**Hand-over after the customer visit: clean-room linear axis**

The customer builds inspection stations for clean rooms and needs an enclosed ball screw linear module that moves a camera and gripper head. We plan on 600 a year. It is a middle-priced product.

**Motion**
- Stroke at least 180 mm, speed at least 450 mm/s, steady thrust at least 150 N.
- Load 12 kg, lying flat, its centre of mass up to 60 mm to either side of the centre line.
- Positions within 0.1 mm.
- Their stock servo: 100 W, 40 mm square, 137 mm long with brake, pilot 30, M4 on a 46 circle, keyed shaft 8 x 25. It gives 0.32 N m at 3,000 rpm, 0.95 N m peak.

**Fit**
- It stands on a 15 mm machine plate, screwed from below: eight M6 in two rows 74 apart, pitch 100, and two 5 mm pins 200 apart in the left row, centred on the pattern.
- The plate ends 220 mm from the pattern's middle at one end; the module may overhang there.
- Room: 600 long, 145 wide. The tooling face may be 90 above the mounting face. Below that face, 100 is free, less the plate.
- Their tooling plate is 110 wide, with four M5 at 92 x 64 and two 5 mm pins 92 apart on its cross centre line.
- At most 9 kg; one technician lifts it in.

**Clean room**
- ISO 14644-1 class 5. They will count particles.
- An exhaust line is there: 8 mm tube, 20 l/min at 5 mbar below room pressure.

**Use**
- Regreasing must not need the module opened or the tooling removed.
- 24 V signals for both ends of travel and for home, adjustable on site.
- If control is lost, the axis may hit its end at full speed without damage.

The designer's answer:

Heights are from the mounting face, lengths from the middle of the module.

## What the servo and the load settle

**1. Lead 10, driven 1:1.** At 3,000 rpm, lead 10 gives 500 mm/s. With 85% efficiency, steady thrust is 2π·0.32·0.85/0.010 = 171 N, and peak thrust about 510 N. Lead 5 would reach only 250 mm/s and lead 20 only 85 N. The screw is 16 mm: 16 x 3,000 = 48,000, under the 50,000 commonly allowed for ball return. Grade C7, about 0.05 mm in 300 mm, leaves half of the 0.1 mm target for belt, play and heat, without the price of a ground screw.

**2. One wide guide.** The 12 kg load, 60 mm off centre, makes 118 N x 60 mm = 7.1 N m of roll. A 42 mm wide rail takes it as about 170 N on each side; a 15 mm rail would see 470 N. Two narrow rails would also work, but need two parallel datums. One rail needs one shoulder.

## Where a 137 mm motor can go

**3. Folded back under the machine plate.**
- In line: body 450 + end plate 8 + shaft 25 + motor 137 = 620 mm. Too long.
- Beside the body: 108 + 40 = 148 mm. Too wide.
- On top: deck 60 + 40 = 100 mm. Too high.
- Below: the motor's top lies 19.5 under the mounting face, so it clears the 15 mm plate by 4.5, and by 1.2 when lifted to slacken the belt.

The motor's leads point down and are led off lengthwise. Pointing to the right, the power lead's grommet would end 2.5 + 35.8 = 38.3 mm from the centre line, right under an M6 that sits at 37.

A timing belt (3M, 9 wide, 26 teeth on both pulleys) joins motor and screw. An error of 0.1 mm in the belt moves the carriage only 0.1/78·10 = 0.013 mm.

**4. Belt take-up.** The motor sits on a slide with 6.5 mm of travel. An M6 stud and nut pull it down, then four M4 clamp it. Peak torque makes 0.95/0.0124 = 77 N between the strands, so each is set to about 40 N. The screw's pulley has no flanges, so the slack belt slides off it.

## Stacking the height and the length

**5. The nut sets the height.** The rail's top is at 17.5. The nut's flange, 40 across flats, clears it by 1.5, which puts the screw at 39. The flange ends at 59 and the deck lies at 60. The tooling pads come to 78.

**6. The length is a sum.** Carriage body 140, stroke 200, overrun 2 x 10, buffers 2 x 25, brackets 2 x 20: 450 mm.

## Closing a slot that the carriage must pass through

**7. A standing steel band.** The carriage's neck needs a 60 mm slot in the deck. A bellows would flex and rub at every fold on every stroke. A stainless band, 75 x 0.1, stands still instead and lies on magnet strips along the slot. Inside the carriage, two acetal rollers lift it over the wings and two outer ones lay it down. Its tightest bend, radius 60, costs 193,000·0.1/(2·60) = 161 N/mm², reversed at each pass. Full-hard 301 strip, 1,275 N/mm² strong, commonly bears about a third of that for long. That grade is also magnetic.

**8. Suction.** The exhaust line draws through a G1/4 port in the end plate and a 10 mm way in the idle bracket. A second way, under the drive bearings, exhausts the belt housing. Two 10 mm vents through the carriage let air pass as it moves. Soft cords seal the covers to the base.

## Carrying thrust and surviving the ends

**9. Fixed at the belt, floating at the far end.** Two 7001 angular contact bearings take thrust both ways. They stand 0.3 mm out of their seat, so the retainer still clamps a pair 0.25 mm narrow. The far bearing, a 6000, slides in its bore as the screw warms. Each bracket stands on two 4 mm dowels; those of the drive bracket take the thrust: 510/(2·12.6) = 20 N/mm² in shear.

**10. Stopping.** The limit sensors trip 1 mm past the stroke. Load, carriage and screw hold about 3 J at 500 mm/s, so peak thrust stops them in 3/510 = 6 mm. Of the 10 mm overrun that leaves 3 mm, or 6 ms, for sensor, control and drive to react; their delay has to be worked out. If control is lost, two urethane buffers at each end take the blow. I estimate 7 mm of squeeze; 10 mm are free.

## The pieces

**11. Base.** A 6063-T6 channel, 102 wide, with a 10 mm floor and 17 mm ledges that keep the M6 holes blind. It weighs about 1.6 kg. In steel it would weigh 4.6 kg and put the module past 9 kg.

**12. Carriage.** One aluminium extrusion: body below the deck, 58 mm neck, 7 mm wings, pads. The off-centre load puts 136 N on one pad, 17 mm out from the neck: 136·17/(72·7²/6) = 4 N/mm². The wings are thus far from yield, about 170 N/mm².

**13. Greasing.** Two flush nipples in the right pad's side feed the block and the nut through drilled ducts, with an O-ring at each port.

**14. Signals.** Three slot sensors slide along a rail on the left cover. A sheet flag passes with 2.1 mm on each side.

## Making 600 a year

- **Extruded, sawn, milled or drilled, anodised:** base, covers, carriage, sensor rail. The long shapes come from the die; datum faces are milled. One die serves both covers, turned end for end.
- **Milled from 6061-T6 plate:** brackets, end plate, motor plate, motor slide. Casting tools would not pay. Pockets get inside radii.
- **Moulded in ABS:** belt cover. It is a deep box, wasteful to mill; it needs draft and no side slides.
- **Laser-cut, bent where needed:** carriage cover, flag, retainer, clamps, tension plate, band.
- **Turned:** spacers and rollers. **Cut from cord:** packings.
- **Bought:** guide, screw and nut, bearings, locknut, servo, pulleys, keys, belt, buffers, axles, nipples, seals, magnets, elbow, sensors, fasteners.

## Order of assembly

1. Screw the rail against its shoulder; slide on the block; press in the dowels.
2. Build carriage, rollers, screw, bearings and both brackets into one unit on the bench.
3. Lower it onto block and dowels; tighten the block against its shoulder. Tighten the nut last, with the carriage at the drive end.
4. Fit packings, covers, end plate and elbow.
5. Fit motor plate, slide, motor with its leads down, pulleys and belt; tension, clamp and close.
6. Thread the band, clamp one end, draw it with 5 N, clamp the other. Fit the carriage cover.
7. Fit sensors and flag.

## Check against the brief

| Target | Verdict |
|---|---|
| Stroke 180 | Met: 200 |
| 450 mm/s | Met: 500 |
| Thrust 150 N | To be tested: 171 N by calculation, so the drag of belt, band and seals may take 21 N at most |
| 12 kg, 60 off centre | Carriage met; guide life to be tested |
| Within 0.1 mm | To be tested, once play and heat are added up: 10 K alone make 0.035 in 300 mm |
| Stock servo | Fit met: pilot 30, M4 on 46, keyed bore 8. Its maker must confirm the belt's 80 N on the shaft |
| 600 x 145 | Met: 535 x 128, over elbow and sensors |
| 90 above, 100 below | Met without the motor's leads: 78 and 90.5; 93.8 with the take-up fully down. Missed as yet for the leads: with the take-up down, 20 mm are left under the power lead's grommet and 27 under the encoder lead's outlet. Both bends have to be worked out from the least radius the servo's maker allows; the model has the leads cut short, without their bends |
| Machine plate, its holes and edge | Holes and edge met: motor plate starts at 225, belt cover at 237. The module slides on over the plate's end, lifted over the pins; the motor leaves 4.5 for that, so the pins may stand 4 proud at most; the customer must tell us their height. All eight M6 can be reached from below: the motor's side lies at 23.5 and the nearest screw's head begins at 32 |
| Tooling holes | Met: M5 at 92 x 64, pin holes 92 apart |
| 9 kg | Met: about 7.6 (guide, screw, nut and motor 2.8; base 1.6; carriage 1.1; covers 0.55; rest 1.6) |
| Class 5 | To be tested |
| 8 mm exhaust tube | Met |
| Greasing while closed | Met with the 110 mm tooling plate; a much wider one would block the gun |
| Signals | Met |
| Full-speed crash | To be tested, after the bracket sum below |
| Middle price | Not costed; quotes for 600 a year are needed |

Weak spots:
- Only about a pascal of suction may remain under the band, by estimate. The particle count decides. At 500 mm/s the carriage's 80 x 35.5 face pushes 85 l/min, and the line draws 20: the pressure ahead has to be worked out first, and the vents enlarged if it beats the suction.
- A crash puts about 2,200 N on a bracket, 41.5 mm above its foot. Alone, its two M5 would each see 2,200·41.5/10/2 = 4.6 kN, close to their preload. The covers and the plates at both ends share this. How much is open: unless a sum shows enough, the feet need larger screws.
- The brackets are screwed from below, so changing the screw or its bearings means taking the module off the machine.
- The screw does not lock itself; with power off, the motor's brake holds it.

design.py (build123d, millimetres) builds the pieces and their assembly, and ends with product, the parts list, where each made piece names the folder of its shop programs. Its other words: bodies: what moves as one, the first standing still; joins: how the copies of a body hold; joints: a tree, each at 0 in the pose drawn; after: joints that move first; holds_by: the pair that keeps a setting, or hand, or load; stops: copies that meet at the end of a range; couples: gears, screws, belts and cables; order: each copy with the way it comes from, and how far; show: about six seconds of the product at work; stands: false if it is held, hung or bolted down; mounted: what a wall, door or bench holds; comes_out: pulls right out; bends: pressed aside as the other moves; in_place: wound, tied or threaded where it sits; carries: the load of its use; yearly: how many are made in a year; spec: the ratings, loads, sizes and flows of such a product. Part 1 of 2:

FILE: design.py
"""Clean-room ball screw module: 200 stroke, 100 W servo folded underneath, sealing band."""
from dataclasses import dataclass
from functools import cache
from math import cos, hypot, pi, radians, sin, sqrt, tan

from build123d import *

# Heights count from the base's sole, x from its middle; +y runs toward the belt.

# Axis
STROKE, OVERRUN, LEAD = 200, 10, 10  # the overrun is room to brake in from full speed
LENGTH = 450
END = LENGTH / 2
POSE = 0  # the carriage's place along the stroke
AXIS_Z = 39  # ball screw
SOLE = 90.5  # over the tension stud's end

# Base and side covers
BASE_X, WALL_X, INSIDE_X, WALL_Z, FLOOR_Z = 51, 50, 45, 40, 10
LEDGE_X, LEDGE_Z = 31.5, 17  # keep the mounting holes blind
MOUNT_X, MOUNT_PITCH = 37, 100
SEAT_Z, SEAT_L, SEAT_R = 6, 27, 6.5  # bracket seats
PACKING_D, PACKING_Z = 2.5, 35.5  # soft cord, 50 Shore A
GROOVE_MOUTH, GROOVE_W, GROOVE_DEPTH = 2.2, 3.8, 2  # a dovetail that keeps the cord
SIDE_X, DECK_Z, DECK_T, SKIRT_Z, SLOT_X = 54, 60, 3.5, 20.5, 30
MAGNET_W, MAGNET_T = 5, 1.5
PORT_X, PORT_Z, PORT_R = 49, 55, 4  # screw ports in the covers' corners
PORT_SLIT = 1.7  # opens each port to the inside
SIDE_SCREW_Y, SIDE_SCREW_Z, DECK_SCREW_X = 100, 29, 41.5

# Wide miniature guide, size 15
RAIL_W, RAIL_H, RAIL_L, RAIL_Z, RAIL_BORE = 42, 9.5, 330, 8, 4.5
RAIL_HOLES = [(x, 40 * i - 140) for i in range(8) for x in (-11.5, 11.5)]
BLOCK_W, BLOCK_L, BLOCK_H, BLOCK_THREAD = 60, 76.3, 16, 4.5
BLOCK_Z = RAIL_Z + BLOCK_H
BLOCK_HOLES = [(x, y) for y in (-17.5, 17.5) for x in (-22.5, 22.5)]

# Brackets and bearings
BRACKET_T, BRACKET_X, BRACKET_NECK_X = 20, INSIDE_X - 0.5, SLOT_X - 0.5
BRACKET_Y, INNER_Y = END - BRACKET_T / 2, END - BRACKET_T
FOOT_SCREW_X, FOOT_SUNK, DOWEL_X = 31, 0.3, 21  # the heads sink below the sole's face
DOWEL_D, DOWEL_L, DOWEL_SUNK = 4, 12, 0.2  # ISO 2338
FIXED_BORE, FIXED_D, IDLE_BORE, IDLE_D, BEARING_W, SHOULDER_D = 12, 28, 10, 26, 8, 23
IDLE_Y = -INNER_Y - 2  # the floating bearing's shoulder
SPACER_D, SPACER_BORE, SPACER_L, LOCKNUT_L = 16.5, 12.05, 7, 8
NIP = 0.3  # the pair stands so far out of its seat, so that the retainer clamps one that is 0.25 narrow
FIXED_Y = INNER_Y - NIP
LOCKNUT_Y = FIXED_Y + 2 * BEARING_W + SPACER_L
RETAINER_W, RETAINER_T, RETAINER_SCREW = 34, 5, 12.5
CLIP_D, CLIP_T = 7, 0.9  # DIN 6799; it bears on the inner ring only
BUMPER_X, BUMPER_Z, BUMPER_D, BUMPER_L = 33, 47.5, 15, 25
AIR_WAY_D, BELT_WAY_Z = 10, 15  # the suction's ways through both brackets
LEAD_IN = 0.5  # at the mouths of the close bores

# Ball screw 16 x 10 with a DIN 69051 nut
SCREW_D, NUT_D, NUT_L, FLANGE_T, NUT_CIRCLE = 16, 28, 32, 10, 38
NUT_PLAY = 0.3  # the nut finds the screw's line in its seat before its screws are tightened
NUT_SCREW = NUT_CIRCLE / 2 * cos(radians(45))

# Carriage
PAD_X, PAD_INNER_X, PAD_Y, PAD_Z = 52, 40, 40, 78
PAD_HOLE_X, PAD_HOLE_Y = (PAD_X + PAD_INNER_X) / 2, 32
BODY_X, BODY_Z, SHOULDER_Z, NECK_X = 40, 20, DECK_Z - DECK_T - 1, SLOT_X - 1
BODY_Y = INNER_Y - BUMPER_L - STROKE / 2 - OVERRUN
LUG_Y = -39.5  # the nut's lug hangs past the block's end
DATUM_X, RELIEF_L = -BLOCK_W / 2, 18  # the block's shoulder, on the side of the rail's, and the cutter's run-out before the lug
WING_UNDER_Z, WING_Z, WING_Y, WELL_Z, WELL_R = DECK_Z + 1, 68, 36, 58, 5.5
ARM_Y, ARM_Z = 83, 71.5  # low, so that the cover's sides can spring over them
VENT_X, VENT_Z, VENT_D, TUNNEL_D = 32.5, 33, 10, 19
SHEET, BEND_R = 0.8, 0.8
HOOD_Y, HOOD_Z, HOOD_GAP, HOOD_SCREW_Y, HOOD_SCREW_Z = 85, 77.4, 0.5, 63, 66.8
LIP_X, LIP_Z, LIP_T = 38, HOOD_Z - SHEET - 0.4, 2  # back the cover when a hand leans on it
ARM_X = PAD_X - SHEET

# Grease: the two holes in the right pad's side hold flush nipples, one for the block and one for the nut
NIPPLE_Z, NIPPLE_L, NIPPLE_SUNK = 70.5, 6, 0.9
FEED_D, FEED_SLOPE, DUCT_D, DUCT_X = 2.5, 18, 4, 18.5  # each feed slants through the wing, under the band, to a duct
BLOCK_PORT_Y, NUT_PORT_Z, PORT_D = 33, 7.5, 3  # in the block's end cap and in the face of the nut's flange
SEAL_BORE, SEAL_CORD, SEAL_DEPTH = 5, 1, 0.8  # an O-ring round each port

# Sealing band and the rollers that lift it. Slack, it clears the cover by 2; taut, the wings by 0.7
BAND_W, BAND_T = 75, 0.1
BAND_END, BAND_TAKE_UP = END - 2, 3  # slots under the clamps
TAIL_W, TAIL_Y, EYE_D, EYE_Y = 20, END + 10, 4, END + 5  # a spring balance draws it with 5 N while it is clamped
BAND_SLOPE, BAND_R, CROWN_SLOPE, CROWN_R = 16, 60, 6, 400  # its wave under that pull
ROLLER_D, ROLLER_L, ROLLER_BORE = 8, 79, 4.1
AXLE_D, AXLE_L = 4, 102  # loose in the arms and shut in by the cover
PRESS_Y, PRESS_GAP = 78.5, 0.6  # the outer rollers ride on the wave's flanks, clear of the deck
ROLLER_Z, RIDE_R = DECK_Z + BAND_T + PRESS_GAP + ROLLER_D / 2, (ROLLER_D + BAND_T) / 2
WAVE_Y = PRESS_Y + sqrt((BAND_R - RIDE_R) ** 2 - (BAND_R - RIDE_R - PRESS_GAP) ** 2)  # where the band leaves the magnets
FOOT_Y, KNEE_L = WAVE_Y - BAND_R * tan(radians(BAND_SLOPE / 2)), BAND_R * tan(radians(BAND_SLOPE - CROWN_SLOPE) / 2)
KNEE_Z = ROLLER_Z - DECK_Z + RIDE_R * cos(radians(CROWN_SLOPE)) - KNEE_L * sin(radians(CROWN_SLOPE))  # over the deck
KNEE_Y = FOOT_Y - (KNEE_Z - BAND_T / 2) / tan(radians(BAND_SLOPE))
LIFT_Y = KNEE_Y - KNEE_L * cos(radians(CROWN_SLOPE)) - RIDE_R * sin(radians(CROWN_SLOPE))
ROLLERS = [(y, ROLLER_Z) for y in (-PRESS_Y, -LIFT_Y, LIFT_Y, PRESS_Y)]
CLAMP_T, CLAMP_SCREW_X = 3, 23

# End plate
END_T, END_X, END_Z, CORNER_DEPTH = 8, SIDE_X - 0.5, DECK_Z - 0.5, 4.5
END_SCREW_X, END_SCREW_Z, AIR_X, AIR_Z, G14 = -9, 11.5, -31, 37, 13.16

# Belt drive
# The housing is centred on the body
PLATE_T, BOX_X, BOX_TOP, BOX_BOTTOM, WAIST_X, WAIST_Z = 12, 45.5, -1, -80, 20, 5
PLATE_Y = END + PLATE_T  # the face that the slide is clamped to
PLATE_SCREWS = [(x, z) for z in (18, 37) for x in (-38, 38)]
LOCKNUT_ROOM = 28  # takes a 19 socket
MOTOR_X, MOTOR_Z, WINDOW_W, WINDOW_H = 2.5, -40.5, 44, 50
PILOT_D, MOTOR_FLANGE_T, SHAFT_D, SHAFT_L = 30, 6, 8, 25  # servo 40
MOTOR_SCREWS = [(-s * 23 * cos(radians(45)), s * 23 * sin(radians(45))) for s in (-1, 1)]
SLIDE_W, SLIDE_H, SLIDE_T, TAKE_UP = 62, 56, 6, 6
SLIDE_SLOTS = [(x, z) for z in (-14, 14) for x in (-26.5, 26.5)]
LUG_W, LUG_H, LUG_L, STUD_Y, STUD_L = 16, 10, 18, 12, 30
GUARD_L, GUARD_WALL, GUARD_CHAMFER, STUD_SLOT_W, STUD_SLOT_L = 38, 2.5, 1, 7.5, 16
GUARD_DRAFT, PIN_DRAFT = 1, 0.5
POST_IN, POST_R = 5.5, 4  # the screws pass through posts in the four outermost corners
GUARD_SCREWS = [(s * (x - POST_IN), z) for x, z in ((WAIST_X, END_Z - POST_IN), (BOX_X, BOX_BOTTOM + POST_IN)) for s in (-1, 1)]
TENSION_W, TENSION_L, TENSION_T, TENSION_SCREW_X = 24, 33, 3, 6
TEETH, BELT_PITCH, BELT_W, PULLEY_L, KEY_L, KEY_DEPTH = 26, 3, 9, 18, 14, 1.8
PULLEY_D = TEETH * BELT_PITCH / pi - 0.76  # timing pulley 3M
PULLEY_Y = PLATE_Y + SHAFT_L - PULLEY_L
JOURNAL_D, HUB_D, SET_Z = 10, 20, PULLEY_L - 3  # the screw's pulley journal; hubs and set screws

# Sensors
TRACK_W, TRACK_H, TRACK_WALL, TRACK_MOUTH, TRACK_L, TRACK_Z = 6, 9, 1.5, 3.5, 330, 46.4
TRACK_SCREWS = (-157, 0, 157)
FLAG_L, FLAG_SCREW_Y, FLAG_SCREW_Z, FLAG_X, FLAG_STEP_Z, FLAG_TIP_Z = 64, 25, 71.5, -66.9, 64, 54.4
LIMIT_Y = STROKE / 2 + FLAG_L / 2 + 1  # the limits trip 1 past the stroke
SENSORS, EAR_T, EAR_Y = (-LIMIT_Y, LIMIT_Y - 28, LIMIT_Y), 3, 9.75

UP, DOWN, LEFT, RIGHT, FRONT, BACK = (0, 0, 1), (0, 0, -1), (-1, 0, 0), (1, 0, 0), (0, -1, 0), (0, 1, 0)
BOTH = (-1, 1)
PITCH = {3: 0.5, 4: 0.7, 5: 0.8, 6: 1, G14: 1.337}
CORE = {3: 2.5, 4: 3.3, 5: 4.2, 6: 5, G14: 11.8}
CLEAR = {3: 3.4, 4: 4.5, 5: 5.5, 6: 6.6}
GRIP = 0.02  # a pressed dowel's hole is reamed so much under
SUNK_HEAD = 2.24  # ISO 10642, times the thread
WASHER_T, NUT_H = 0.8, {3: 2.4, 6: 5.2}
FOOTED, HUNG = (Align.CENTER, Align.CENTER, Align.MIN), (Align.CENTER, Align.CENTER, Align.MAX)


@dataclass
class Holes:
    """Like holes in one face: their mouths, the face's outward normal, size and depth."""
    name: str
    at: list
    up: tuple
    d: float
    depth: float
    kind: str = "drill"  # or tap, ream
    blind: bool = False
    sink: float = 0
    counterbore: tuple = None

    @property
    def pilot(self):
        """Diameter and depth of the drill that goes first."""
        d, more = {"drill": (self.d, 0), "ream": (round(self.d - 0.2, 1), 1), "tap": (CORE.get(self.d), 2 * PITCH.get(self.d, 0))}[self.kind]
        return d, self.depth + more * self.blind

    def places(self, above=0):
        return [Plane(p, z_dir=self.up).offset(above).location for p in self.at]


def tapped(name, at, up, m, depth, blind=True):
    return Holes(name, at, up, m, depth, "tap", blind)


def sunk(name, at, up, m, depth, under=0):
    return Holes(name, at, up, CLEAR[m], depth, sink=SUNK_HEAD * m + 2 * under)


def drill(*groups):
    for holes in groups:
        with Locations(*holes.places()):
            if holes.sink:
                CounterSinkHole(holes.d / 2, holes.sink / 2, holes.depth, 90)
            else:
                Hole(holes.d / 2, holes.depth)
            if holes.counterbore:
                Hole(holes.counterbore[0] / 2, holes.counterbore[1])
            if holes.blind:
                Hole(holes.pilot[0] / 2, holes.pilot[1])


def outline(corners):
    """A face from its corners, (u, v) or (u, v, radius)."""
    with BuildSketch() as sketch:
        Polygon(*[c[:2] for c in corners], align=None)
        for u, v, r in [c for c in corners if len(c) == 3]:
            fillet(sketch.vertices().sort_by_distance((u, v))[0], r)
    face = sketch.face()
    return face if face.normal_at().Z > 0 else -face


def mirrored(half):
    return half + [(-c[0], *c[1:]) for c in reversed(half)]


def box(x, y, z, mode=Mode.ADD):
    """A box between the limits on each axis."""
    with Locations((sum(x) / 2, sum(y) / 2, sum(z) / 2)):
        Box(abs(x[1] - x[0]), abs(y[1] - y[0]), abs(z[1] - z[0]), mode=mode)


def rod(d, z0, z1, mode=Mode.ADD):
    with Locations((0, 0, z0)):
        Cylinder(d / 2, z1 - z0, align=FOOTED, mode=mode)


# ---------------------------------------------------------------- body

BASE_SECTION = mirrored([
    (16, 1), (17, 0), (48, 0), (49, 1), (BASE_X, 6.5), (BASE_X, 13), (WALL_X, 13),
    (WALL_X, PACKING_Z - GROOVE_MOUTH / 2), (WALL_X - GROOVE_DEPTH, PACKING_Z - GROOVE_W / 2, 0.4),
    (WALL_X - GROOVE_DEPTH, PACKING_Z + GROOVE_W / 2, 0.4), (WALL_X, PACKING_Z + GROOVE_MOUTH / 2),
    (WALL_X, WALL_Z, 0.5), (INSIDE_X, WALL_Z, 0.5), (INSIDE_X, LEDGE_Z), (LEDGE_X, LEDGE_Z, 0.5), (LEDGE_X, FLOOR_Z, 0.5)])
RAIL_BED = (-RAIL_W / 2, RAIL_W / 2 + 0.5)  # the left shoulder is the rail's datum
SEAT_X = INSIDE_X - 0.1
RAIL_TAPS = tapped("rail screws", [(x, y, RAIL_Z) for x, y in RAIL_HOLES], UP, 4, RAIL_Z, False)
MOUNT_TAPS = tapped("mounting holes", [(s * MOUNT_X, e * k * MOUNT_PITCH, 0) for e in BOTH for k in (0.5, 1.5) for s in BOTH], DOWN, 6, 12)
MOUNT_DOWELS = Holes("locating pins", [(-MOUNT_X, e * MOUNT_PITCH, 0) for e in BOTH], DOWN, 5, 8, "ream", True)  # in line with the rail's datum
FOOT_HOLES = sunk("bracket screws", [(s * FOOT_SCREW_X, e * BRACKET_Y, 0) for e in BOTH for s in BOTH], DOWN, 5, SEAT_Z, FOOT_SUNK)
BASE_DOWELS = Holes("bracket dowels", [(s * DOWEL_X, e * BRACKET_Y, SEAT_Z) for e in BOTH for s in BOTH], UP, DOWEL_D - GRIP, SEAT_Z, "ream")
WALL_TAPS = [tapped("cover screws", [(s * WALL_X, e * SIDE_SCREW_Y, SIDE_SCREW_Z) for e in BOTH], (s, 0, 0), 3, WALL_X - INSIDE_X, False) for s in BOTH]


def bracket_seat(end):
    return outline(mirrored([(SEAT_X, end * (END - SEAT_L), SEAT_R), (SEAT_X, end * (END + 2 * SEAT_R))]))


def make_base():
    with BuildPart() as base:
        with BuildSketch(Plane.XZ):
            add(outline(BASE_SECTION))
        extrude(amount=END, both=True)
        box(RAIL_BED, (-END, END), (RAIL_Z, FLOOR_Z), Mode.SUBTRACT)
        with BuildSketch(Plane.XY.offset(SEAT_Z)):
            add([bracket_seat(e) for e in BOTH])
        extrude(amount=LEDGE_Z - SEAT_Z, mode=Mode.SUBTRACT)
        drill(RAIL_TAPS, MOUNT_TAPS, MOUNT_DOWELS, FOOT_HOLES, BASE_DOWELS, *WALL_TAPS)
    return base.part


def cover_section(side):
    recess_x, boss_x = SLOT_X + MAGNET_W + 0.2, INSIDE_X + 0.2
    corners = [(WALL_X, SKIRT_Z), (SIDE_X, SKIRT_Z, 1), (SIDE_X, DECK_Z, 5.5), (recess_x, DECK_Z), (recess_x, DECK_Z - MAGNET_T),
               (SLOT_X, DECK_Z - MAGNET_T), (SLOT_X, DECK_Z - DECK_T, 0.5), (boss_x, DECK_Z - DECK_T, 0.4),
               (boss_x, PORT_Z - PORT_R, 3), (WALL_X, PORT_Z - PORT_R, 1)]
    with BuildSketch() as section:
        add(outline([(side * c[0], *c[1:]) for c in corners]))
        with Locations((side * PORT_X, PORT_Z)):
            Circle(CORE[4] / 2, mode=Mode.SUBTRACT)
            Rectangle(PORT_R + 1, PORT_SLIT, 90 - side * 45, (Align.MAX, Align.CENTER), Mode.SUBTRACT)
    return section.face()


def cover_holes(side):
    holes = [sunk("side screws", [(side * SIDE_X, e * SIDE_SCREW_Y, SIDE_SCREW_Z) for e in BOTH], (side, 0, 0), 3, SIDE_X - WALL_X),
             sunk("deck screws", [(side * DECK_SCREW_X, e * BRACKET_Y, DECK_Z) for e in BOTH], UP, 3, DECK_T),
             *[tapped("screw port", [(side * PORT_X, e * END, PORT_Z)], (0, e, 0), 4, 10) for e in BOTH]]
    if side < 0:
        holes.append(tapped("sensor rail screws", [(-SIDE_X, y, TRACK_Z) for y in TRACK_SCREWS], LEFT, 3, SIDE_X - WALL_X, False))
    return holes


def make_side_cover(side):
    with BuildPart() as cover:
        with BuildSketch(Plane.XZ):
            add(cover_section(side))
        extrude(amount=END, both=True)
        drill(*cover_holes(side))
    return cover.part


def make_left_cover():
    return make_side_cover(-1)


def make_right_cover():
    return make_side_cover(1)


@cache
def make_packing():
    with BuildPart() as cord:
        rod(PACKING_D, -END, END)
    return cord.part


# Both brackets stand about their own middle plane, y = 0
FACE_Y = BRACKET_T / 2
BRACKET_TOP = [tapped("band clamp screws", [(s * CLAMP_SCREW_X, 0, DECK_Z) for s in BOTH], UP, 4, 10),
               tapped("deck screws", [(s * DECK_SCREW_X, 0, DECK_Z - DECK_T) for s in BOTH], UP, 3, 7.5)]
BRACKET_FOOT = [tapped("foot screws", [(s * FOOT_SCREW_X, 0, SEAT_Z) for s in BOTH], DOWN, 5, 11.5),
                Holes("dowels", [(s * DOWEL_X, 0, SEAT_Z) for s in BOTH], DOWN, DOWEL_D, 7, "ream", True)]
BUMPER_TAPS = {e: tapped("bumpers", [(s * BUMPER_X, -e * FACE_Y, BUMPER_Z) for s in BOTH], (0, -e, 0), 4, 9.5) for e in BOTH}
IDLE_SEAT = Holes("floating bearing", [(0, FACE_Y, AXIS_Z)], BACK, IDLE_D, BRACKET_T, sink=IDLE_D + 2 * LEAD_IN)  # housing seat 6000
AIR_WAY = Holes("suction way", [(AIR_X, -FACE_Y, AIR_Z)], FRONT, AIR_WAY_D, BRACKET_T, counterbore=(14, 5))  # room for a G1/4 stud of full length
BELT_WAY = Holes("suction way to the belt", [(0, -FACE_Y, BELT_WAY_Z)], FRONT, AIR_WAY_D, BRACKET_T)
END_TAP = tapped("end plate screw", [(END_SCREW_X, -FACE_Y, END_SCREW_Z)], FRONT, 6, 13.5)
FIXED_SEAT = Holes("bearing pair", [(0, -FACE_Y, AXIS_Z)], FRONT, SHOULDER_D, BRACKET_T,
                   sink=FIXED_D + 2 * LEAD_IN, counterbore=(FIXED_D, 2 * BEARING_W - NIP))  # housing seat 7001
RETAINER_TAPS = tapped("retainer screws", [(s * RETAINER_SCREW, -FACE_Y, AXIS_Z + t * RETAINER_SCREW) for t in BOTH for s in BOTH], FRONT, 3, 8)
PLATE_TAPS = tapped("motor plate screws", [(x, FACE_Y, z) for x, z in PLATE_SCREWS], BACK, 5, 11)


def make_bracket(*holes):
    with BuildPart() as bracket:
        box((-BRACKET_X, BRACKET_X), (-FACE_Y, FACE_Y), (SEAT_Z, DECK_Z - DECK_T))
        box((-BRACKET_NECK_X, BRACKET_NECK_X), (-FACE_Y, FACE_Y), (SEAT_Z, DECK_Z))
        drill(*BRACKET_TOP, *BRACKET_FOOT, *holes)
    return bracket.part


def make_idle_bracket():
    return make_bracket(IDLE_SEAT, AIR_WAY, END_TAP, BUMPER_TAPS[-1])


def make_drive_bracket():
    return make_bracket(FIXED_SEAT, BELT_WAY, RETAINER_TAPS, PLATE_TAPS, BUMPER_TAPS[1])


RETAINER_OUTLINE = mirrored([(RETAINER_W / 2, -RETAINER_W / 2, 3), (RETAINER_W / 2, RETAINER_W / 2, 3)])
RETAINER_EYE = Holes("room for the spacer", [(0, 0, 0)], DOWN, SHOULDER_D, RETAINER_T)
RETAINER_HOLES = Holes("retainer screws", [(s * RETAINER_SCREW, t * RETAINER_SCREW, 0) for t in BOTH for s in BOTH], DOWN, CLEAR[3], RETAINER_T)


def make_retainer():
    with BuildPart() as retainer:
        with BuildSketch():
            add(outline(RETAINER_OUTLINE))
        extrude(amount=RETAINER_T)
        drill(RETAINER_EYE, RETAINER_HOLES)
    return retainer.part


@cache
def make_spacer():
    with BuildPart() as spacer:
        rod(SPACER_D, 0, SPACER_L)
        Hole(SPACER_BORE / 2)
    return spacer.part


# The end plate and the motor plate have y = 0 on the face against the body.
END_FLANK = [(END_X - 3, 7), (END_X - 3, 21, 1.5), (END_X, 21, 1.4), (END_X, END_Z, 5)]  # inside radius
END_OUTLINE = mirrored([(48.5, 1, 2.5)] + END_FLANK)
CORNER_POCKETS = [[(s * (PORT_X - PORT_R), PORT_Z - PORT_R, PORT_R), (s * (SIDE_X + PORT_R), PORT_Z - PORT_R),
                   (s * (SIDE_X + PORT_R), DECK_Z + PORT_R), (s * (PORT_X - PORT_R), DECK_Z + PORT_R)] for s in BOTH]
END_CORNERS = Holes("corner screws", [(s * PORT_X, -END_T, PORT_Z) for s in BOTH], FRONT, CLEAR[4], END_T)
END_HOLE = sunk("bracket screw", [(END_SCREW_X, -END_T, END_SCREW_Z)], FRONT, 6, END_T)
AIR_PORT = tapped("suction port", [(AIR_X, -END_T, AIR_Z)], FRONT, G14, END_T, False)  # G1/4 port


def make_end_plate():
    with BuildPart() as plate:
        with BuildSketch(Plane.XZ):
            add(outline(END_OUTLINE))
        extrude(amount=END_T)
        with BuildSketch(Plane.XZ.offset(END_T)):
            add([outline(pocket) for pocket in CORNER_POCKETS])
        extrude(amount=-CORNER_DEPTH, mode=Mode.SUBTRACT)
        drill(END_CORNERS, END_HOLE, AIR_PORT)
    return plate.part


# ---------------------------------------------------------------- belt drive

PLATE_OUTLINE = mirrored([(BOX_X, BOX_BOTTOM), (BOX_X, BOX_TOP), (WAIST_X, BOX_TOP, 1.5), (WAIST_X, WAIST_Z, 1.5),  # inside radii
                          (49.8, WAIST_Z)] + END_FLANK)
PLATE_CORNERS = Holes("corner screws", [(s * PORT_X, PLATE_T, PORT_Z) for s in BOTH], BACK, CLEAR[4], PLATE_T)
PLATE_HOLES = Holes("bracket screws", [(x, PLATE_T, z) for x, z in PLATE_SCREWS], BACK, CLEAR[5], PLATE_T, counterbore=(10, 5.5))
PLATE_EYE = Holes("room for the locknut", [(0, PLATE_T, AXIS_Z)], BACK, LOCKNUT_ROOM, PLATE_T)
PLATE_WAY = Holes("suction way to the belt", [(0, PLATE_T, BELT_WAY_Z)], BACK, AIR_WAY_D, PLATE_T)
SLIDE_TAPS = tapped("slide screws", [(MOTOR_X + x, PLATE_T, MOTOR_Z + z) for x, z in SLIDE_SLOTS], BACK, 4, 8.3)
GUARD_TAPS = tapped("belt cover screws", [(x, PLATE_T, z) for x, z in GUARD_SCREWS], BACK, 4, 8.3)
TENSION_TAPS = tapped("tension plate screws", [(s * TENSION_SCREW_X, PLATE_T / 2, BOX_BOTTOM) for s in BOTH], DOWN, 4, 8.3)


def motor_window():
    with BuildSketch() as window:
        with Locations((MOTOR_X, MOTOR_Z)):
            RectangleRounded(WINDOW_W, WINDOW_H, 5)
    return window.face()


def make_motor_plate():
    with BuildPart() as plate:
        with BuildSketch(Plane.XZ):
            add(outline(PLATE_OUTLINE))
            add(motor_window(), mode=Mode.SUBTRACT)
        extrude(amount=-PLATE_T)
        with BuildSketch(Plane.XZ.offset(-PLATE_T)):
            add([outline(pocket) for pocket in CORNER_POCKETS])
        extrude(amount=CORNER_DEPTH, mode=Mode.SUBTRACT)
        drill(PLATE_CORNERS, PLATE_HOLES, PLATE_EYE, PLATE_WAY, SLIDE_TAPS, GUARD_TAPS, TENSION_TAPS)
    return plate.part


# The slide has its origin on the motor's axis, in the face that the motor's flange bears on.
SLIDE_OUTLINE = mirrored([(SLIDE_W / 2, -SLIDE_H / 2, 3), (SLIDE_W / 2, SLIDE_H / 2, 3)])
LUG_OUTLINE = [(-MOTOR_X + s * LUG_W / 2, z - SLIDE_H / 2) for s, z in ((-1, 0), (1, 0), (1, LUG_H), (-1, LUG_H))]
PILOT_SEAT = Holes("motor pilot", [(0, 0, 0)], FRONT, PILOT_D, SLIDE_T, sink=PILOT_D + 2 * LEAD_IN)  # servo 40 input
MOTOR_TAPS = tapped("motor screws", [(s * x, SLIDE_T, z) for x, z in MOTOR_SCREWS for s in BOTH], BACK, 4, SLIDE_T, False)
STUD_TAP = tapped("tension stud", [(-MOTOR_X, STUD_Y, -SLIDE_H / 2)], DOWN, 6, LUG_H, False)


def slide_slots():
    with BuildSketch() as slots:
        with Locations(*SLIDE_SLOTS):
            SlotCenterToCenter(TAKE_UP, CLEAR[4], rotation=90)
    return slots.faces()


def make_motor_slide():
    with BuildPart() as slide:
        with BuildSketch(Plane.XZ):
            add(outline(SLIDE_OUTLINE))
            add(slide_slots(), mode=Mode.SUBTRACT)
        extrude(amount=-SLIDE_T)
        with BuildSketch(Plane.XZ):
            add(outline(LUG_OUTLINE))
        extrude(amount=-LUG_L)
        drill(PILOT_SEAT, MOTOR_TAPS, STUD_TAP)
    return slide.part


# The belt cover has y = 0 on its rim.
GUARD_OUTLINE = mirrored([(BOX_X, BOX_BOTTOM), (BOX_X, BOX_TOP), (WAIST_X, BOX_TOP, 1.5), (WAIST_X, END_Z)])  # inside radius
ROOM_X, ROOM_NECK_X, POST = BOX_X - GUARD_WALL, WAIST_X - GUARD_WALL, POST_IN + POST_R
ROOM_BOTTOM, ROOM_SHOULDER, ROOM_TOP = BOX_BOTTOM + GUARD_WALL, BOX_TOP - GUARD_WALL, END_Z - GUARD_WALL
GUARD_ROOM = mirrored([
    (BOX_X - POST, ROOM_BOTTOM, 1.5), (BOX_X - POST, BOX_BOTTOM + POST, POST_R), (ROOM_X, BOX_BOTTOM + POST, 1.5), (ROOM_X, ROOM_SHOULDER, 1.5),
    (ROOM_NECK_X, ROOM_SHOULDER, 4), (ROOM_NECK_X, END_Z - POST, 1.5), (WAIST_X - POST, END_Z - POST, POST_R), (WAIST_X - POST, ROOM_TOP, 1.5)])
GUARD_HOLES = Holes("cover screws", [(x, GUARD_L, z) for x, z in GUARD_SCREWS], BACK, CLEAR[4], GUARD_L)
RIM = Plane.XZ.rotated((0, 0, 180))  # it looks along +y


def belt_cover_body():
    with BuildPart() as body:
        for y in (0, GUARD_L):
            with BuildSketch(RIM.offset(y)):
                add(outline(GUARD_OUTLINE))
                if y:
                    offset(amount=-y * tan(radians(GUARD_DRAFT)), kind=Kind.INTERSECTION)
        loft(ruled=True)
        chamfer(body.edges().group_by(Axis.Y)[-1], GUARD_CHAMFER)
    return body.part


def make_belt_cover():
    with BuildPart() as room:
        with BuildSketch(RIM):
            add(outline(GUARD_ROOM))
        extrude(amount=GUARD_L - GUARD_WALL, taper=GUARD_DRAFT)
        fillet(room.edges().group_by(Axis.Y)[-1], 0.8)
    with BuildPart() as cover:
        add(belt_cover_body())
        add(room.part, mode=Mode.SUBTRACT)
        with BuildSketch(Plane.XY.offset(BOX_BOTTOM)) as slot:
            Trapezoid(STUD_SLOT_W, STUD_SLOT_L, 90 - GUARD_DRAFT, align=(Align.CENTER, Align.MIN))
            fillet(slot.vertices().group_by(Axis.Y)[-1], 2)
        extrude(amount=2 * GUARD_WALL, mode=Mode.SUBTRACT)
        with Locations(*GUARD_HOLES.places(-GUARD_L)):
            Cone(CLEAR[4] / 2 + GUARD_L * tan(radians(PIN_DRAFT)), CLEAR[4] / 2, GUARD_L, align=FOOTED, mode=Mode.SUBTRACT)
    return cover.part


TENSION_HOLES = sunk("fixing screws", [(s * TENSION_SCREW_X, PLATE_T / 2, 0) for s in BOTH], DOWN, 4, TENSION_T)
TENSION_EYE = Holes("stud", [(0, PLATE_T + STUD_Y, 0)], DOWN, CLEAR[6], TENSION_T)
TENSION_OUTLINE = mirrored([(TENSION_W / 2, 0, 2), (TENSION_W / 2, TENSION_L, 9)])


def make_tension_plate():
    with BuildPart() as plate:
        with BuildSketch():
            add(outline(TENSION_OUTLINE))
        extrude(amount=TENSION_T)
        drill(TENSION_HOLES, TENSION_EYE)
    return plate.part


# ---------------------------------------------------------------- carriage and band

NUT_SEAT = Holes("ball nut", [(0, -BODY_Y, AXIS_Z)], FRONT, NUT_D + NUT_PLAY, NUT_L + 1, sink=NUT_D + NUT_PLAY + 2 * LEAD_IN)  # nut housing 16
NUT_TAPS = tapped("nut screws", [(s * NUT_SCREW, -BODY_Y, AXIS_Z + t * NUT_SCREW) for t in BOTH for s in BOTH], FRONT, 5, 11.5)
BLOCK_GRIP = 12.2  # under the block screws' heads; the longest screw stays off its hole's floor
BLOCK_BORES = Holes("block screws", [(x, y, WING_Z) for x, y in BLOCK_HOLES], UP, CLEAR[4], WING_Z - BLOCK_Z, counterbore=(8, WING_Z - BLOCK_Z - BLOCK_GRIP))
PAD_TAPS = tapped("load screws", [(s * PAD_HOLE_X, e * PAD_HOLE_Y, PAD_Z) for e in BOTH for s in BOTH], UP, 5, 11)
PAD_DOWELS = Holes("load dowels", [(s * PAD_HOLE_X, 0, PAD_Z) for s in BOTH], UP, 5, 8, "ream", True)
FLAG_TAPS = tapped("flag screws", [(-PAD_X, e * FLAG_SCREW_Y, FLAG_SCREW_Z) for e in BOTH], LEFT, 5, PAD_X - LIP_X, False)
HOOD_TAPS = {s: tapped("cover screws", [(s * ARM_X, e * HOOD_SCREW_Y, HOOD_SCREW_Z) for e in BOTH], (s, 0, 0), 4, ARM_X - PAD_INNER_X, False) for s in BOTH}
AXLE_HOLES = {s: Holes("roller axles", [(s * ARM_X, y, z) for y, z in ROLLERS], (s, 0, 0), AXLE_D + 0.1, ARM_X - PAD_INNER_X) for s in BOTH}

# The nipple toward the belt feeds the block, the other the nut
FEED_WAY, FEED_L = (cos(radians(FEED_SLOPE)), 0, sin(radians(FEED_SLOPE))), (PAD_X - DUCT_X) / cos(radians(FEED_SLOPE))
DUCT_RUN, DUCT_RISE = BLOCK_PORT_Y - FLAG_SCREW_Y, NIPPLE_Z - FEED_L * FEED_WAY[2] - BLOCK_Z
DUCT_L = hypot(DUCT_RUN, DUCT_RISE)
NIPPLE_TAPS = tapped("grease nipples", [(PAD_X, e * FLAG_SCREW_Y, NIPPLE_Z) for e in BOTH], FEED_WAY, 5, 8.5)
PLUG_TAP = tapped("grease plug", [(DUCT_X, -FLAG_SCREW_Y, WING_Z)], UP, 5, 6.5)
BLOCK_SEAL = Holes("O-ring on the block", [(DUCT_X, BLOCK_PORT_Y, BLOCK_Z)], DOWN, SEAL_BORE + 2 * SEAL_CORD, SEAL_DEPTH)
NUT_SEAL = Holes("O-ring on the nut", [(DUCT_X, -BODY_Y, AXIS_Z + NUT_PORT_Z)], FRONT, SEAL_BORE + 2 * SEAL_CORD, SEAL_DEPTH)
DUCTS = [Holes("duct to the block", BLOCK_SEAL.at, (0, DUCT_RUN / DUCT_L, -DUCT_RISE / DUCT_L), DUCT_D, DUCT_L + DUCT_D / 2, blind=True),
         Holes("duct down from the plug", PLUG_TAP.at, UP, CORE[5], WING_Z - AXIS_Z - NUT_PORT_Z + DUCT_D / 2 + 0.5, blind=True),
         Holes("duct to the nut", NUT_SEAL.at, FRONT, DUCT_D, BODY_Y - FLAG_SCREW_Y, blind=True),
         Holes("feeds", NIPPLE_TAPS.at, FEED_WAY, FEED_D, FEED_L - FEED_D / 2, blind=True)]


def carriage_section():
    with BuildSketch() as section:
        add(outline(mirrored([(BODY_X, BODY_Z, 1), (BODY_X, SHOULDER_Z, 1), (NECK_X, SHOULDER_Z, 0.8), (NECK_X, WING_UNDER_Z, 0.8),
                              (PAD_X, WING_UNDER_Z), (PAD_X, PAD_Z), (PAD_INNER_X, PAD_Z), (PAD_INNER_X, LIP_Z),
                              (LIP_X, LIP_Z, 0.5), (LIP_X, LIP_Z - LIP_T, 0.5), (PAD_INNER_X, LIP_Z - LIP_T, 0.5), (PAD_INNER_X, WING_Z, 3)])))
        with Locations((0, AXIS_Z)):
            Circle(TUNNEL_D / 2, mode=Mode.SUBTRACT)
        with Locations(*[(s * VENT_X, VENT_Z) for s in BOTH]):
            Circle(VENT_D / 2, mode=Mode.SUBTRACT)
    return section.face()


def band_well(end):
    """The opening between the arms, where the band dives under its rollers."""
    return outline(mirrored([(PAD_INNER_X, end * WING_Y, WELL_R), (PAD_INNER_X, end * (ARM_Y + 2 * WELL_R))]))


def make_carriage():
    with BuildPart() as carriage:
        with BuildSketch(Plane.XZ):
            add(carriage_section())
        extrude(amount=ARM_Y, both=True)
        with BuildSketch(Plane.XY.offset(WELL_Z)):
            add([band_well(e) for e in BOTH])
        extrude(amount=PAD_Z - WELL_Z, mode=Mode.SUBTRACT)
        box((DATUM_X, BODY_X), (LUG_Y, ARM_Y), (BODY_Z, BLOCK_Z), Mode.SUBTRACT)
        box((-BODY_X, BODY_X), (LUG_Y, LUG_Y + RELIEF_L), (BODY_Z, BLOCK_Z), Mode.SUBTRACT)
        for e in BOTH:
            box((-BODY_X, BODY_X), (e * BODY_Y, e * ARM_Y), (BODY_Z, WELL_Z), Mode.SUBTRACT)
            box((-PAD_X, PAD_X), (e * PAD_Y, e * ARM_Y), (ARM_Z, PAD_Z), Mode.SUBTRACT)
            for s in BOTH:
                box((s * ARM_X, s * PAD_X), (e * PAD_Y, e * ARM_Y), (WING_UNDER_Z, PAD_Z), Mode.SUBTRACT)
        drill(NUT_SEAT, NUT_TAPS, BLOCK_BORES, PAD_TAPS, PAD_DOWELS, FLAG_TAPS, *HOOD_TAPS.values(), *AXLE_HOLES.values())
        drill(BLOCK_SEAL, NUT_SEAL, NIPPLE_TAPS, PLUG_TAP, *DUCTS)
        with Locations(*DUCTS[0].places(-DUCTS[0].depth)):  # the drill's point
            Cone(0, DUCT_D / 2, 0.3 * DUCT_D, align=HUNG, mode=Mode.SUBTRACT)
    return carriage.part


OUTER_R = BEND_R + SHEET
HOOD_HOLES = [Holes("cover screws", [(s * PAD_X, e * HOOD_SCREW_Y, HOOD_SCREW_Z) for e in BOTH], (s, 0, 0), CLEAR[4], SHEET) for s in BOTH]


def make_carriage_cover():
    with BuildPart() as hood:
        box((-PAD_X, PAD_X), (-HOOD_Y, HOOD_Y), (WING_UNDER_Z, HOOD_Z))
        fillet(hood.edges().group_by(Axis.Z)[-1], OUTER_R)
        offset(amount=-SHEET, openings=hood.faces().sort_by(Axis.Z)[0])
        for s in BOTH:
            box((s * (PAD_INNER_X - HOOD_GAP), s * PAD_X), (-PAD_Y - HOOD_GAP, PAD_Y + HOOD_GAP), (WING_UNDER_Z, HOOD_Z), Mode.SUBTRACT)
            for e in BOTH:  # corner reliefs
                corner = (s * (PAD_X - OUTER_R), s * PAD_X)
                box(corner, (e * (HOOD_Y - OUTER_R), e * HOOD_Y), (HOOD_Z - OUTER_R, HOOD_Z), Mode.SUBTRACT)
                box(corner, (e * (HOOD_Y - SHEET - HOOD_GAP), e * (HOOD_Y - SHEET)), (WING_UNDER_Z, HOOD_Z), Mode.SUBTRACT)
        drill(*HOOD_HOLES)
    return hood.part


@cache
def make_roller():
    with BuildPart() as roller:
        rod(ROLLER_D, -ROLLER_L / 2, ROLLER_L / 2)
        Hole(ROLLER_BORE / 2)
    return roller.part


def strip(points, radius, thickness):
    """The section of a bent strip, from its middle line."""
    with BuildSketch() as section:
        with BuildLine() as middle:
            FilletPolyline(*points, radius=radius)
        trace(middle.line, thickness)
    return section.sketch


BAND_LINE = [(-BAND_END, BAND_T / 2), (POSE - FOOT_Y, BAND_T / 2), (POSE - KNEE_Y, KNEE_Z), (POSE, KNEE_Z + KNEE_Y * tan(radians(CROWN_SLOPE))),
             (POSE + KNEE_Y, KNEE_Z), (POSE + FOOT_Y, BAND_T / 2), (TAIL_Y, BAND_T / 2)]
BAND_RADII = [BAND_R, BAND_R, CROWN_R, BAND_R, BAND_R]


def band_plan():
    with BuildSketch() as plan:
        add(outline(mirrored([(BAND_W / 2, -BAND_END), (BAND_W / 2, BAND_END), (TAIL_W / 2, BAND_END, 2), (TAIL_W / 2, TAIL_Y, 6)])))
        with Locations(*[(s * CLAMP_SCREW_X, e * BRACKET_Y) for e in BOTH for s in BOTH]):
            SlotCenterToCenter(BAND_TAKE_UP, CLEAR[4], rotation=90, mode=Mode.SUBTRACT)
        with Locations((0, EYE_Y)):
            Circle(EYE_D / 2, mode=Mode.SUBTRACT)
    return plan.face()


def make_band():
    """Flat when free; it lies here as the rollers bend it."""
    with BuildPart() as band:
        with BuildSketch(Plane.YZ):
            add(strip(BAND_LINE, BAND_RADII, BAND_T))
        extrude(amount=BAND_W / 2, both=True)
        with BuildSketch():
            add(band_plan())
        extrude(amount=PAD_Z - DECK_Z, both=True, mode=Mode.INTERSECT)
    return band.part


CLAMP_HOLES = sunk("clamp screws", [(s * CLAMP_SCREW_X, 0, CLAMP_T) for s in BOTH], UP, 4, CLAMP_T)
CLAMP_OUTLINE = mirrored([(BAND_W / 2, -FACE_Y, 2), (BAND_W / 2, FACE_Y, 2)])


@cache
def make_band_clamp():
    with BuildPart() as clamp:
        with BuildSketch():
            add(outline(CLAMP_OUTLINE))
        extrude(amount=CLAMP_T)
        drill(CLAMP_HOLES)
    return clamp.part


# ---------------------------------------------------------------- sensing

FLAG_HOLES = Holes("flag screws", [(-PAD_X - SHEET, e * FLAG_SCREW_Y, FLAG_SCREW_Z) for e in BOTH], LEFT, CLEAR[5], SHEET)
FLAG_CORNER = 0.5


def make_flag():
    root = -PAD_X - SHEET / 2
    with BuildPart() as flag:
        with BuildSketch(Plane.XZ):
            add(strip([(root, PAD_Z), (root, FLAG_STEP_Z), (FLAG_X, FLAG_STEP_Z), (FLAG_X, FLAG_TIP_Z)], BEND_R + SHEET / 2, SHEET))
        extrude(amount=FLAG_L / 2, both=True)
        across = flag.edges().filter_by(Axis.X).group_by(Axis.Z)
        fillet(across[0] + across[-1], FLAG_CORNER)
        drill(FLAG_HOLES)
    return flag.part


# The sensor rail has its origin in the middle of its back.
TRACK_HALF = [(0, TRACK_H / 2), (-TRACK_W, TRACK_H / 2), (-TRACK_W, TRACK_MOUTH / 2), (TRACK_WALL - TRACK_W, TRACK_MOUTH / 2),
              (TRACK_WALL - TRACK_W, TRACK_H / 2 - TRACK_WALL), (-TRACK_WALL, TRACK_H / 2 - TRACK_WALL)]
TRACK_SECTION = TRACK_HALF + [(x, -z) for x, z in reversed(TRACK_HALF)]
TRACK_HOLES = Holes("fixing screws", [(-TRACK_W, y, 0) for y in TRACK_SCREWS], LEFT, CLEAR[3], TRACK_W, counterbore=(5.9, TRACK_WALL))


def make_sensor_rail():
    with BuildPart() as rail:
        with BuildSketch(Plane.XZ):
            add(outline(TRACK_SECTION))
        extrude(amount=TRACK_L / 2, both=True)
        drill(TRACK_HOLES)
    return rail.part


# ---------------------------------------------------------------- bought units; round ones lie along z

def guide_section():
    """The rail's section, with a ball track in each flank."""
    with BuildSketch() as section:
        Rectangle(RAIL_W, RAIL_H, align=(Align.CENTER, Align.MIN))
        with Locations(*[(s * RAIL_W / 2, 6.5) for s in BOTH]):
            Circle(1.5, mode=Mode.SUBTRACT)
    return section.face()


def make_guide_rail():
    with BuildPart() as rail:
        with BuildSketch(Plane.XZ):
            add(guide_section())
        extrude(amount=RAIL_L / 2, both=True)
        drill(Holes("rail screws", [(x, y, RAIL_H) for x, y in RAIL_HOLES], UP, CLEAR[4], RAIL_H, counterbore=(8, RAIL_BORE)))
    return rail.part


def make_guide_block():
    with BuildPart() as block:
        box((-BLOCK_W / 2, BLOCK_W / 2), (-28.5, 28.5), (3.4, BLOCK_H))
        box((0.5 - BLOCK_W / 2, BLOCK_W / 2 - 0.5), (-BLOCK_L / 2, BLOCK_L / 2), (3.4, BLOCK_H - 0.5))  # return caps and seals
        with Locations((DUCT_X, BLOCK_PORT_Y, BLOCK_H)):  # top grease port; its way on to the balls is left out
            rod(9, -0.5, 0)
            Hole(PORT_D / 2, 4)
        with BuildSketch(Plane.XZ):
            offset(guide_section(), 0.03, kind=Kind.INTERSECTION)
        extrude(amount=BLOCK_L, both=True, mode=Mode.SUBTRACT)
        drill(Holes("carriage screws", [(x, y, BLOCK_H) for x, y in BLOCK_HOLES], UP, 4, BLOCK_THREAD))
    return block.part


def keyway(d, z):
    """Takes a 3 x 3 key out of a shaft, its middle at z."""
    with Locations((d / 2 - KEY_DEPTH, 0, z)):
        add(make_key(), mode=Mode.SUBTRACT)


def ball_track():
    """One turn of the groove for balls of 3.175."""
    with BuildPart() as track:
        with BuildLine():
            Helix(LEAD, LEAD, SCREW_D / 2 + 0.2)
        with BuildSketch(Plane.XZ), Locations((SCREW_D / 2 + 0.2, 0)):
            Circle(1.65)
        sweep(is_frenet=True)
    return track.part


def make_ball_screw():
    turn = ball_track()
    with BuildPart() as screw:
        rod(SCREW_D, -INNER_Y, FIXED_Y - SPACER_L)
        for z in range(5 - int(INNER_Y), int(INNER_Y) - 2 * LEAD, LEAD):
            add(turn.moved(Pos(0, 0, z) * Rot(0, 0, 45)), mode=Mode.SUBTRACT)
        for s in BOTH:  # flats for a 13 spanner, against the locknut's torque
            box((s * 6.5, s * SCREW_D), (-SCREW_D, SCREW_D), (INNER_Y - 16, INNER_Y - 9), Mode.SUBTRACT)
        rod(13.5, IDLE_Y, -INNER_Y)
        rod(IDLE_BORE, IDLE_Y - BEARING_W, IDLE_Y)
        rod(CLIP_D, IDLE_Y - BEARING_W - 4, IDLE_Y)  # circlip groove
        rod(IDLE_BORE, IDLE_Y - BEARING_W - 4, IDLE_Y - BEARING_W - CLIP_T - 0.05)
        rod(FIXED_BORE, FIXED_Y - SPACER_L, LOCKNUT_Y + LOCKNUT_L + 1)
        rod(JOURNAL_D, LOCKNUT_Y, PULLEY_Y + PULLEY_L)
        keyway(JOURNAL_D, PULLEY_Y + PULLEY_L / 2)
    return screw.part


def make_ball_nut():
    with BuildPart() as nut:
        with BuildSketch():
            Circle(24)
            Rectangle(48, 40, mode=Mode.INTERSECT)
            with PolarLocations(NUT_CIRCLE / 2, 3, -45, 135), Locations((0, 0), (-NUT_CIRCLE, 0)):
                Circle(CLEAR[5] / 2, mode=Mode.SUBTRACT)
        extrude(amount=-FLANGE_T)
        rod(NUT_D - 0.02, 0, NUT_L)
        with Locations((DUCT_X, -NUT_PORT_Z, 0)):  # grease port, which meets the flange's plugged oil hole
            Hole(PORT_D / 2, FLANGE_T / 2)
        with Locations(Plane((0, 0, -FLANGE_T / 2), z_dir=(DUCT_X, -NUT_PORT_Z, 0))):
            rod(PORT_D + 1, 0, 22, Mode.SUBTRACT)
        Hole(SCREW_D / 2)
    return nut.part


@cache
def make_ring(bore, outside, width):
    with BuildPart() as ring:
        rod(outside, 0, width)
        Hole(bore / 2)
    return ring.part


def make_locknut():
    with BuildPart() as nut:
        rod(22, 0, LOCKNUT_L)
        box((-9.5, 9.5), (-11, 11), (0, LOCKNUT_L), Mode.INTERSECT)
        Hole(FIXED_BORE / 2)
    return nut.part


def make_circlip():
    with BuildPart() as clip:
        add(make_ring(CLIP_D, 2 * CLIP_D, CLIP_T))
        box((0, CLIP_D), (-2.9, 2.9), (0, CLIP_T), Mode.SUBTRACT)
    return clip.part


@cache
def make_bumper():
    with BuildPart() as bumper:
        rod(BUMPER_D, 0, BUMPER_L)
        fillet(bumper.edges().sort_by(Axis.Z)[-1], 1.5)
        rod(4, -8, 0)
    return bumper.part

@cache
def make_nipple():  # its ball and spring are left out
    with BuildPart() as nipple:
        rod(5, -NIPPLE_L, 0)
        CounterSinkHole(0.75, 1.75, NIPPLE_L, 90)
        box((-0.4, 0.4), (-2.5, 2.5), (-0.6, 0), Mode.SUBTRACT)
    return nipple.part


@cache
def make_seal():
    with BuildPart() as seal:
        Torus((SEAL_BORE + SEAL_CORD) / 2, SEAL_CORD / 2)
    return seal.part


def make_motor():
    """Origin in the middle of the flange's face; the shaft points to +y."""
    cap_y, rear_y = 98, 136.8
    notched = [(21, 21, 4.5), (-10.2, 21, 3), (-14.6, 13.5, 4), (-21, 13.5, 1)]
    with BuildPart() as motor:
        with BuildSketch(Plane.XZ.offset(cap_y)):
            add(outline(notched + [(-x, -z, r) for x, z, r in notched]))
        extrude(amount=rear_y - cap_y)
        fillet(motor.edges().group_by(Axis.Y)[0], 0.8)
        with BuildSketch(Plane.XZ):
            RectangleRounded(40, 40, 4.5)
            with Locations(*[(1.2 * x, 1.2 * z) for x, z in MOTOR_SCREWS]):
                RectangleRounded(14, 14, 3.7, mode=Mode.SUBTRACT)
        extrude(amount=cap_y)
        with BuildSketch(Plane.XZ):
            RectangleRounded(40, 40, 2.5)
            with Locations(*MOTOR_SCREWS):
                Circle(CLEAR[4] / 2, mode=Mode.SUBTRACT)
        extrude(amount=MOTOR_FLANGE_T)
        box((15, 28.7), (-rear_y, 16 - rear_y), (-12.75, 12.75))
        chamfer(motor.edges().filter_by(Axis.Z).group_by(Axis.X)[-1], 0.8)
        with Locations(Pos(0, 10 - cap_y, 0) * Rot(0, 90, 0)):  # power lead in its grommet
            rod(9.7, 19, 35.8)
            fillet(motor.edges().sort_by(Axis.X)[-1], 1.5)
            rod(2.5, 19, 48)
        with Locations(Pos(0, 8 - rear_y, 0) * Rot(0, 90, 0)):  # encoder lead; both leads are cut short
            rod(7, 20, 48.7)
        with Locations(Rot(-90, 0, 0)):
            rod(PILOT_D - 0.02, 0, 2.5)
            rod(SHAFT_D + 0.06, -20, 2.5, Mode.SUBTRACT)
    return motor.part


def make_motor_shaft():
    with BuildPart() as shaft:
        rod(SHAFT_D, -19.9, SHAFT_L)
        keyway(SHAFT_D, SHAFT_L - PULLEY_L / 2)
    return shaft.part


def make_pulley(bore, flanged):
    """The motor's pulley guides the belt; the screw's has no flanges, so that the slack belt slides off it."""
    with BuildPart() as pulley:
        with BuildSketch():
            Circle(PULLEY_D / 2)
            with PolarLocations(PULLEY_D / 2 - 0.3, TEETH):
                Circle(0.9, mode=Mode.SUBTRACT)
        extrude(amount=BELT_W + 3)
        if flanged:
            rod(28, 0, 1)
            rod(28, BELT_W + 2, BELT_W + 3)
        rod(HUB_D, BELT_W + 3, PULLEY_L)
        Hole(bore / 2)
        box((0, bore / 2 + 1.4), (-1.5, 1.5), (0, PULLEY_L), Mode.SUBTRACT)
        drill(Holes("set screw", [(0, HUB_D / 2, SET_Z)], BACK, 3, HUB_D / 2))
    return pulley.part


@cache
def make_key():
    with BuildPart() as key:
        with BuildSketch(Plane.YZ):
            SlotOverall(KEY_L, 3, rotation=90)
        extrude(amount=3)
    return key.part


def make_belt():  # its back only, without the teeth
    ends = (MOTOR_X, MOTOR_Z), (0, AXIS_Z)
    middle = tuple((a + b) / 2 for a, b in zip(*ends))
    with BuildPart() as belt:
        with BuildSketch(Plane.XZ):
            SlotCenterPoint(middle, ends[1], PULLEY_D + 2.4)
            SlotCenterPoint(middle, ends[1], PULLEY_D, mode=Mode.SUBTRACT)
        extrude(amount=-BELT_W)
    return belt.part


def make_elbow():
    """Thread toward -z, tube toward +x."""
    with BuildPart() as elbow:
        with BuildSketch():
            RegularPolygon(17 / 2, 6, major_radius=False)
        extrude(amount=6)
        rod(G14, -7, 0)
        rod(16.4, 6, 24.5)
        with Locations(Pos(0, 0, 16) * Rot(0, 90, 0)):
            rod(16.2, 0, 21.1)
            rod(11, 0, 22.2)
            rod(16.2, 22.2, 23.8)
            rod(8, 5, 23.8, Mode.SUBTRACT)  # push-in 8
            rod(6.5, 0, 5, Mode.SUBTRACT)
        rod(8, -7, 20, Mode.SUBTRACT)
    return elbow.part


@cache
def make_sensor():
    """Origin between the ears, on the face against the rail."""
    with BuildPart() as sensor:
        box((-13.8, 0), (-3.5, 3.5), (-23.2, 15.9))
        box((-9.4, -4.4), (-3.5, 3.5), (6.9, 15.9), Mode.SUBTRACT)
        with BuildSketch(Plane.YZ):
            SlotCenterToCenter(2 * EAR_Y, 6.4)
            with Locations(*[(e * EAR_Y, 0) for e in BOTH]):
                Circle(1.6, mode=Mode.SUBTRACT)
        extrude(amount=-EAR_T)
        box((-12.6, -1.2), (-2, 2), (-23.2, -16), Mode.SUBTRACT)  # four-pin socket
        with Locations((-6.9, 0, -19)), GridLocations(2.54, 0, 4, 1):
            Box(0.8, 0.6, 6)
    return sensor.part


@cache
def make_magnet():
    with BuildPart() as magnet:
        Box(MAGNET_W, LENGTH, MAGNET_T)
    return magnet.part


@cache
def make_screw(head, m, length):
    """ISO 4762 cap, 7380 button, 10642 sunk and 4026 set screws."""
    r = m / 2
    top = {"cap": m, "button": 0.55 * m}.get(head, 0)
    socket = {"cap": {3: 2.5, 4: 3, 5: 4}, "set": {3: 1.5, 5: 2.5}}.get(head, {3: 2, 4: 2.5, 5: 3, 6: 4})[m]
    with BuildPart() as screw:
        rod(m, -length, 0)
        if head == "cap":
            rod({3: 5.5, 4: 7, 5: 8.5}[m], 0, top)
            chamfer(screw.edges().sort_by(Axis.Z)[-1], m / 10)
        elif head == "button":
            rod(1.9 * m, 0, top)
            fillet(screw.edges().sort_by(Axis.Z)[-1], 0.48 * m)
        elif head == "sunk":
            Cone(r, SUNK_HEAD * r, (SUNK_HEAD - 1) * r, align=HUNG)
        with BuildSketch(Plane.XY.offset(top)):
            RegularPolygon(socket / 2, 6, major_radius=False)
        extrude(amount=-0.45 * m, mode=Mode.SUBTRACT)
    return screw.part


@cache
def make_nut(m, flats, sides=6):
    with BuildPart() as nut:
        with BuildSketch():
            RegularPolygon(flats / 2, sides, major_radius=False, rotation=45 if sides == 4 else 0)
            Circle(m / 2, mode=Mode.SUBTRACT)
        extrude(amount=NUT_H[m])
    return nut.part


@cache
def make_pin(d, length):
    with BuildPart() as pin:
        rod(d, 0, length)
        chamfer(pin.edges().filter_by(GeomType.CIRCLE), d / 10)
    return pin.part


def make_stud():
    with BuildPart() as stud:
        rod(6, -STUD_L, 0)
    return stud.part


def on_screw(y):
    return Pos(0, y, AXIS_Z) * Rot(-90, 0, 0)


def on_motor(y):
    return Pos(MOTOR_X, y, MOTOR_Z) * Rot(-90, 0, 0)


def screws(place, holes, above, *screw):
    return [place * mouth * make_screw(*screw) for mouth in holes.places(above)]
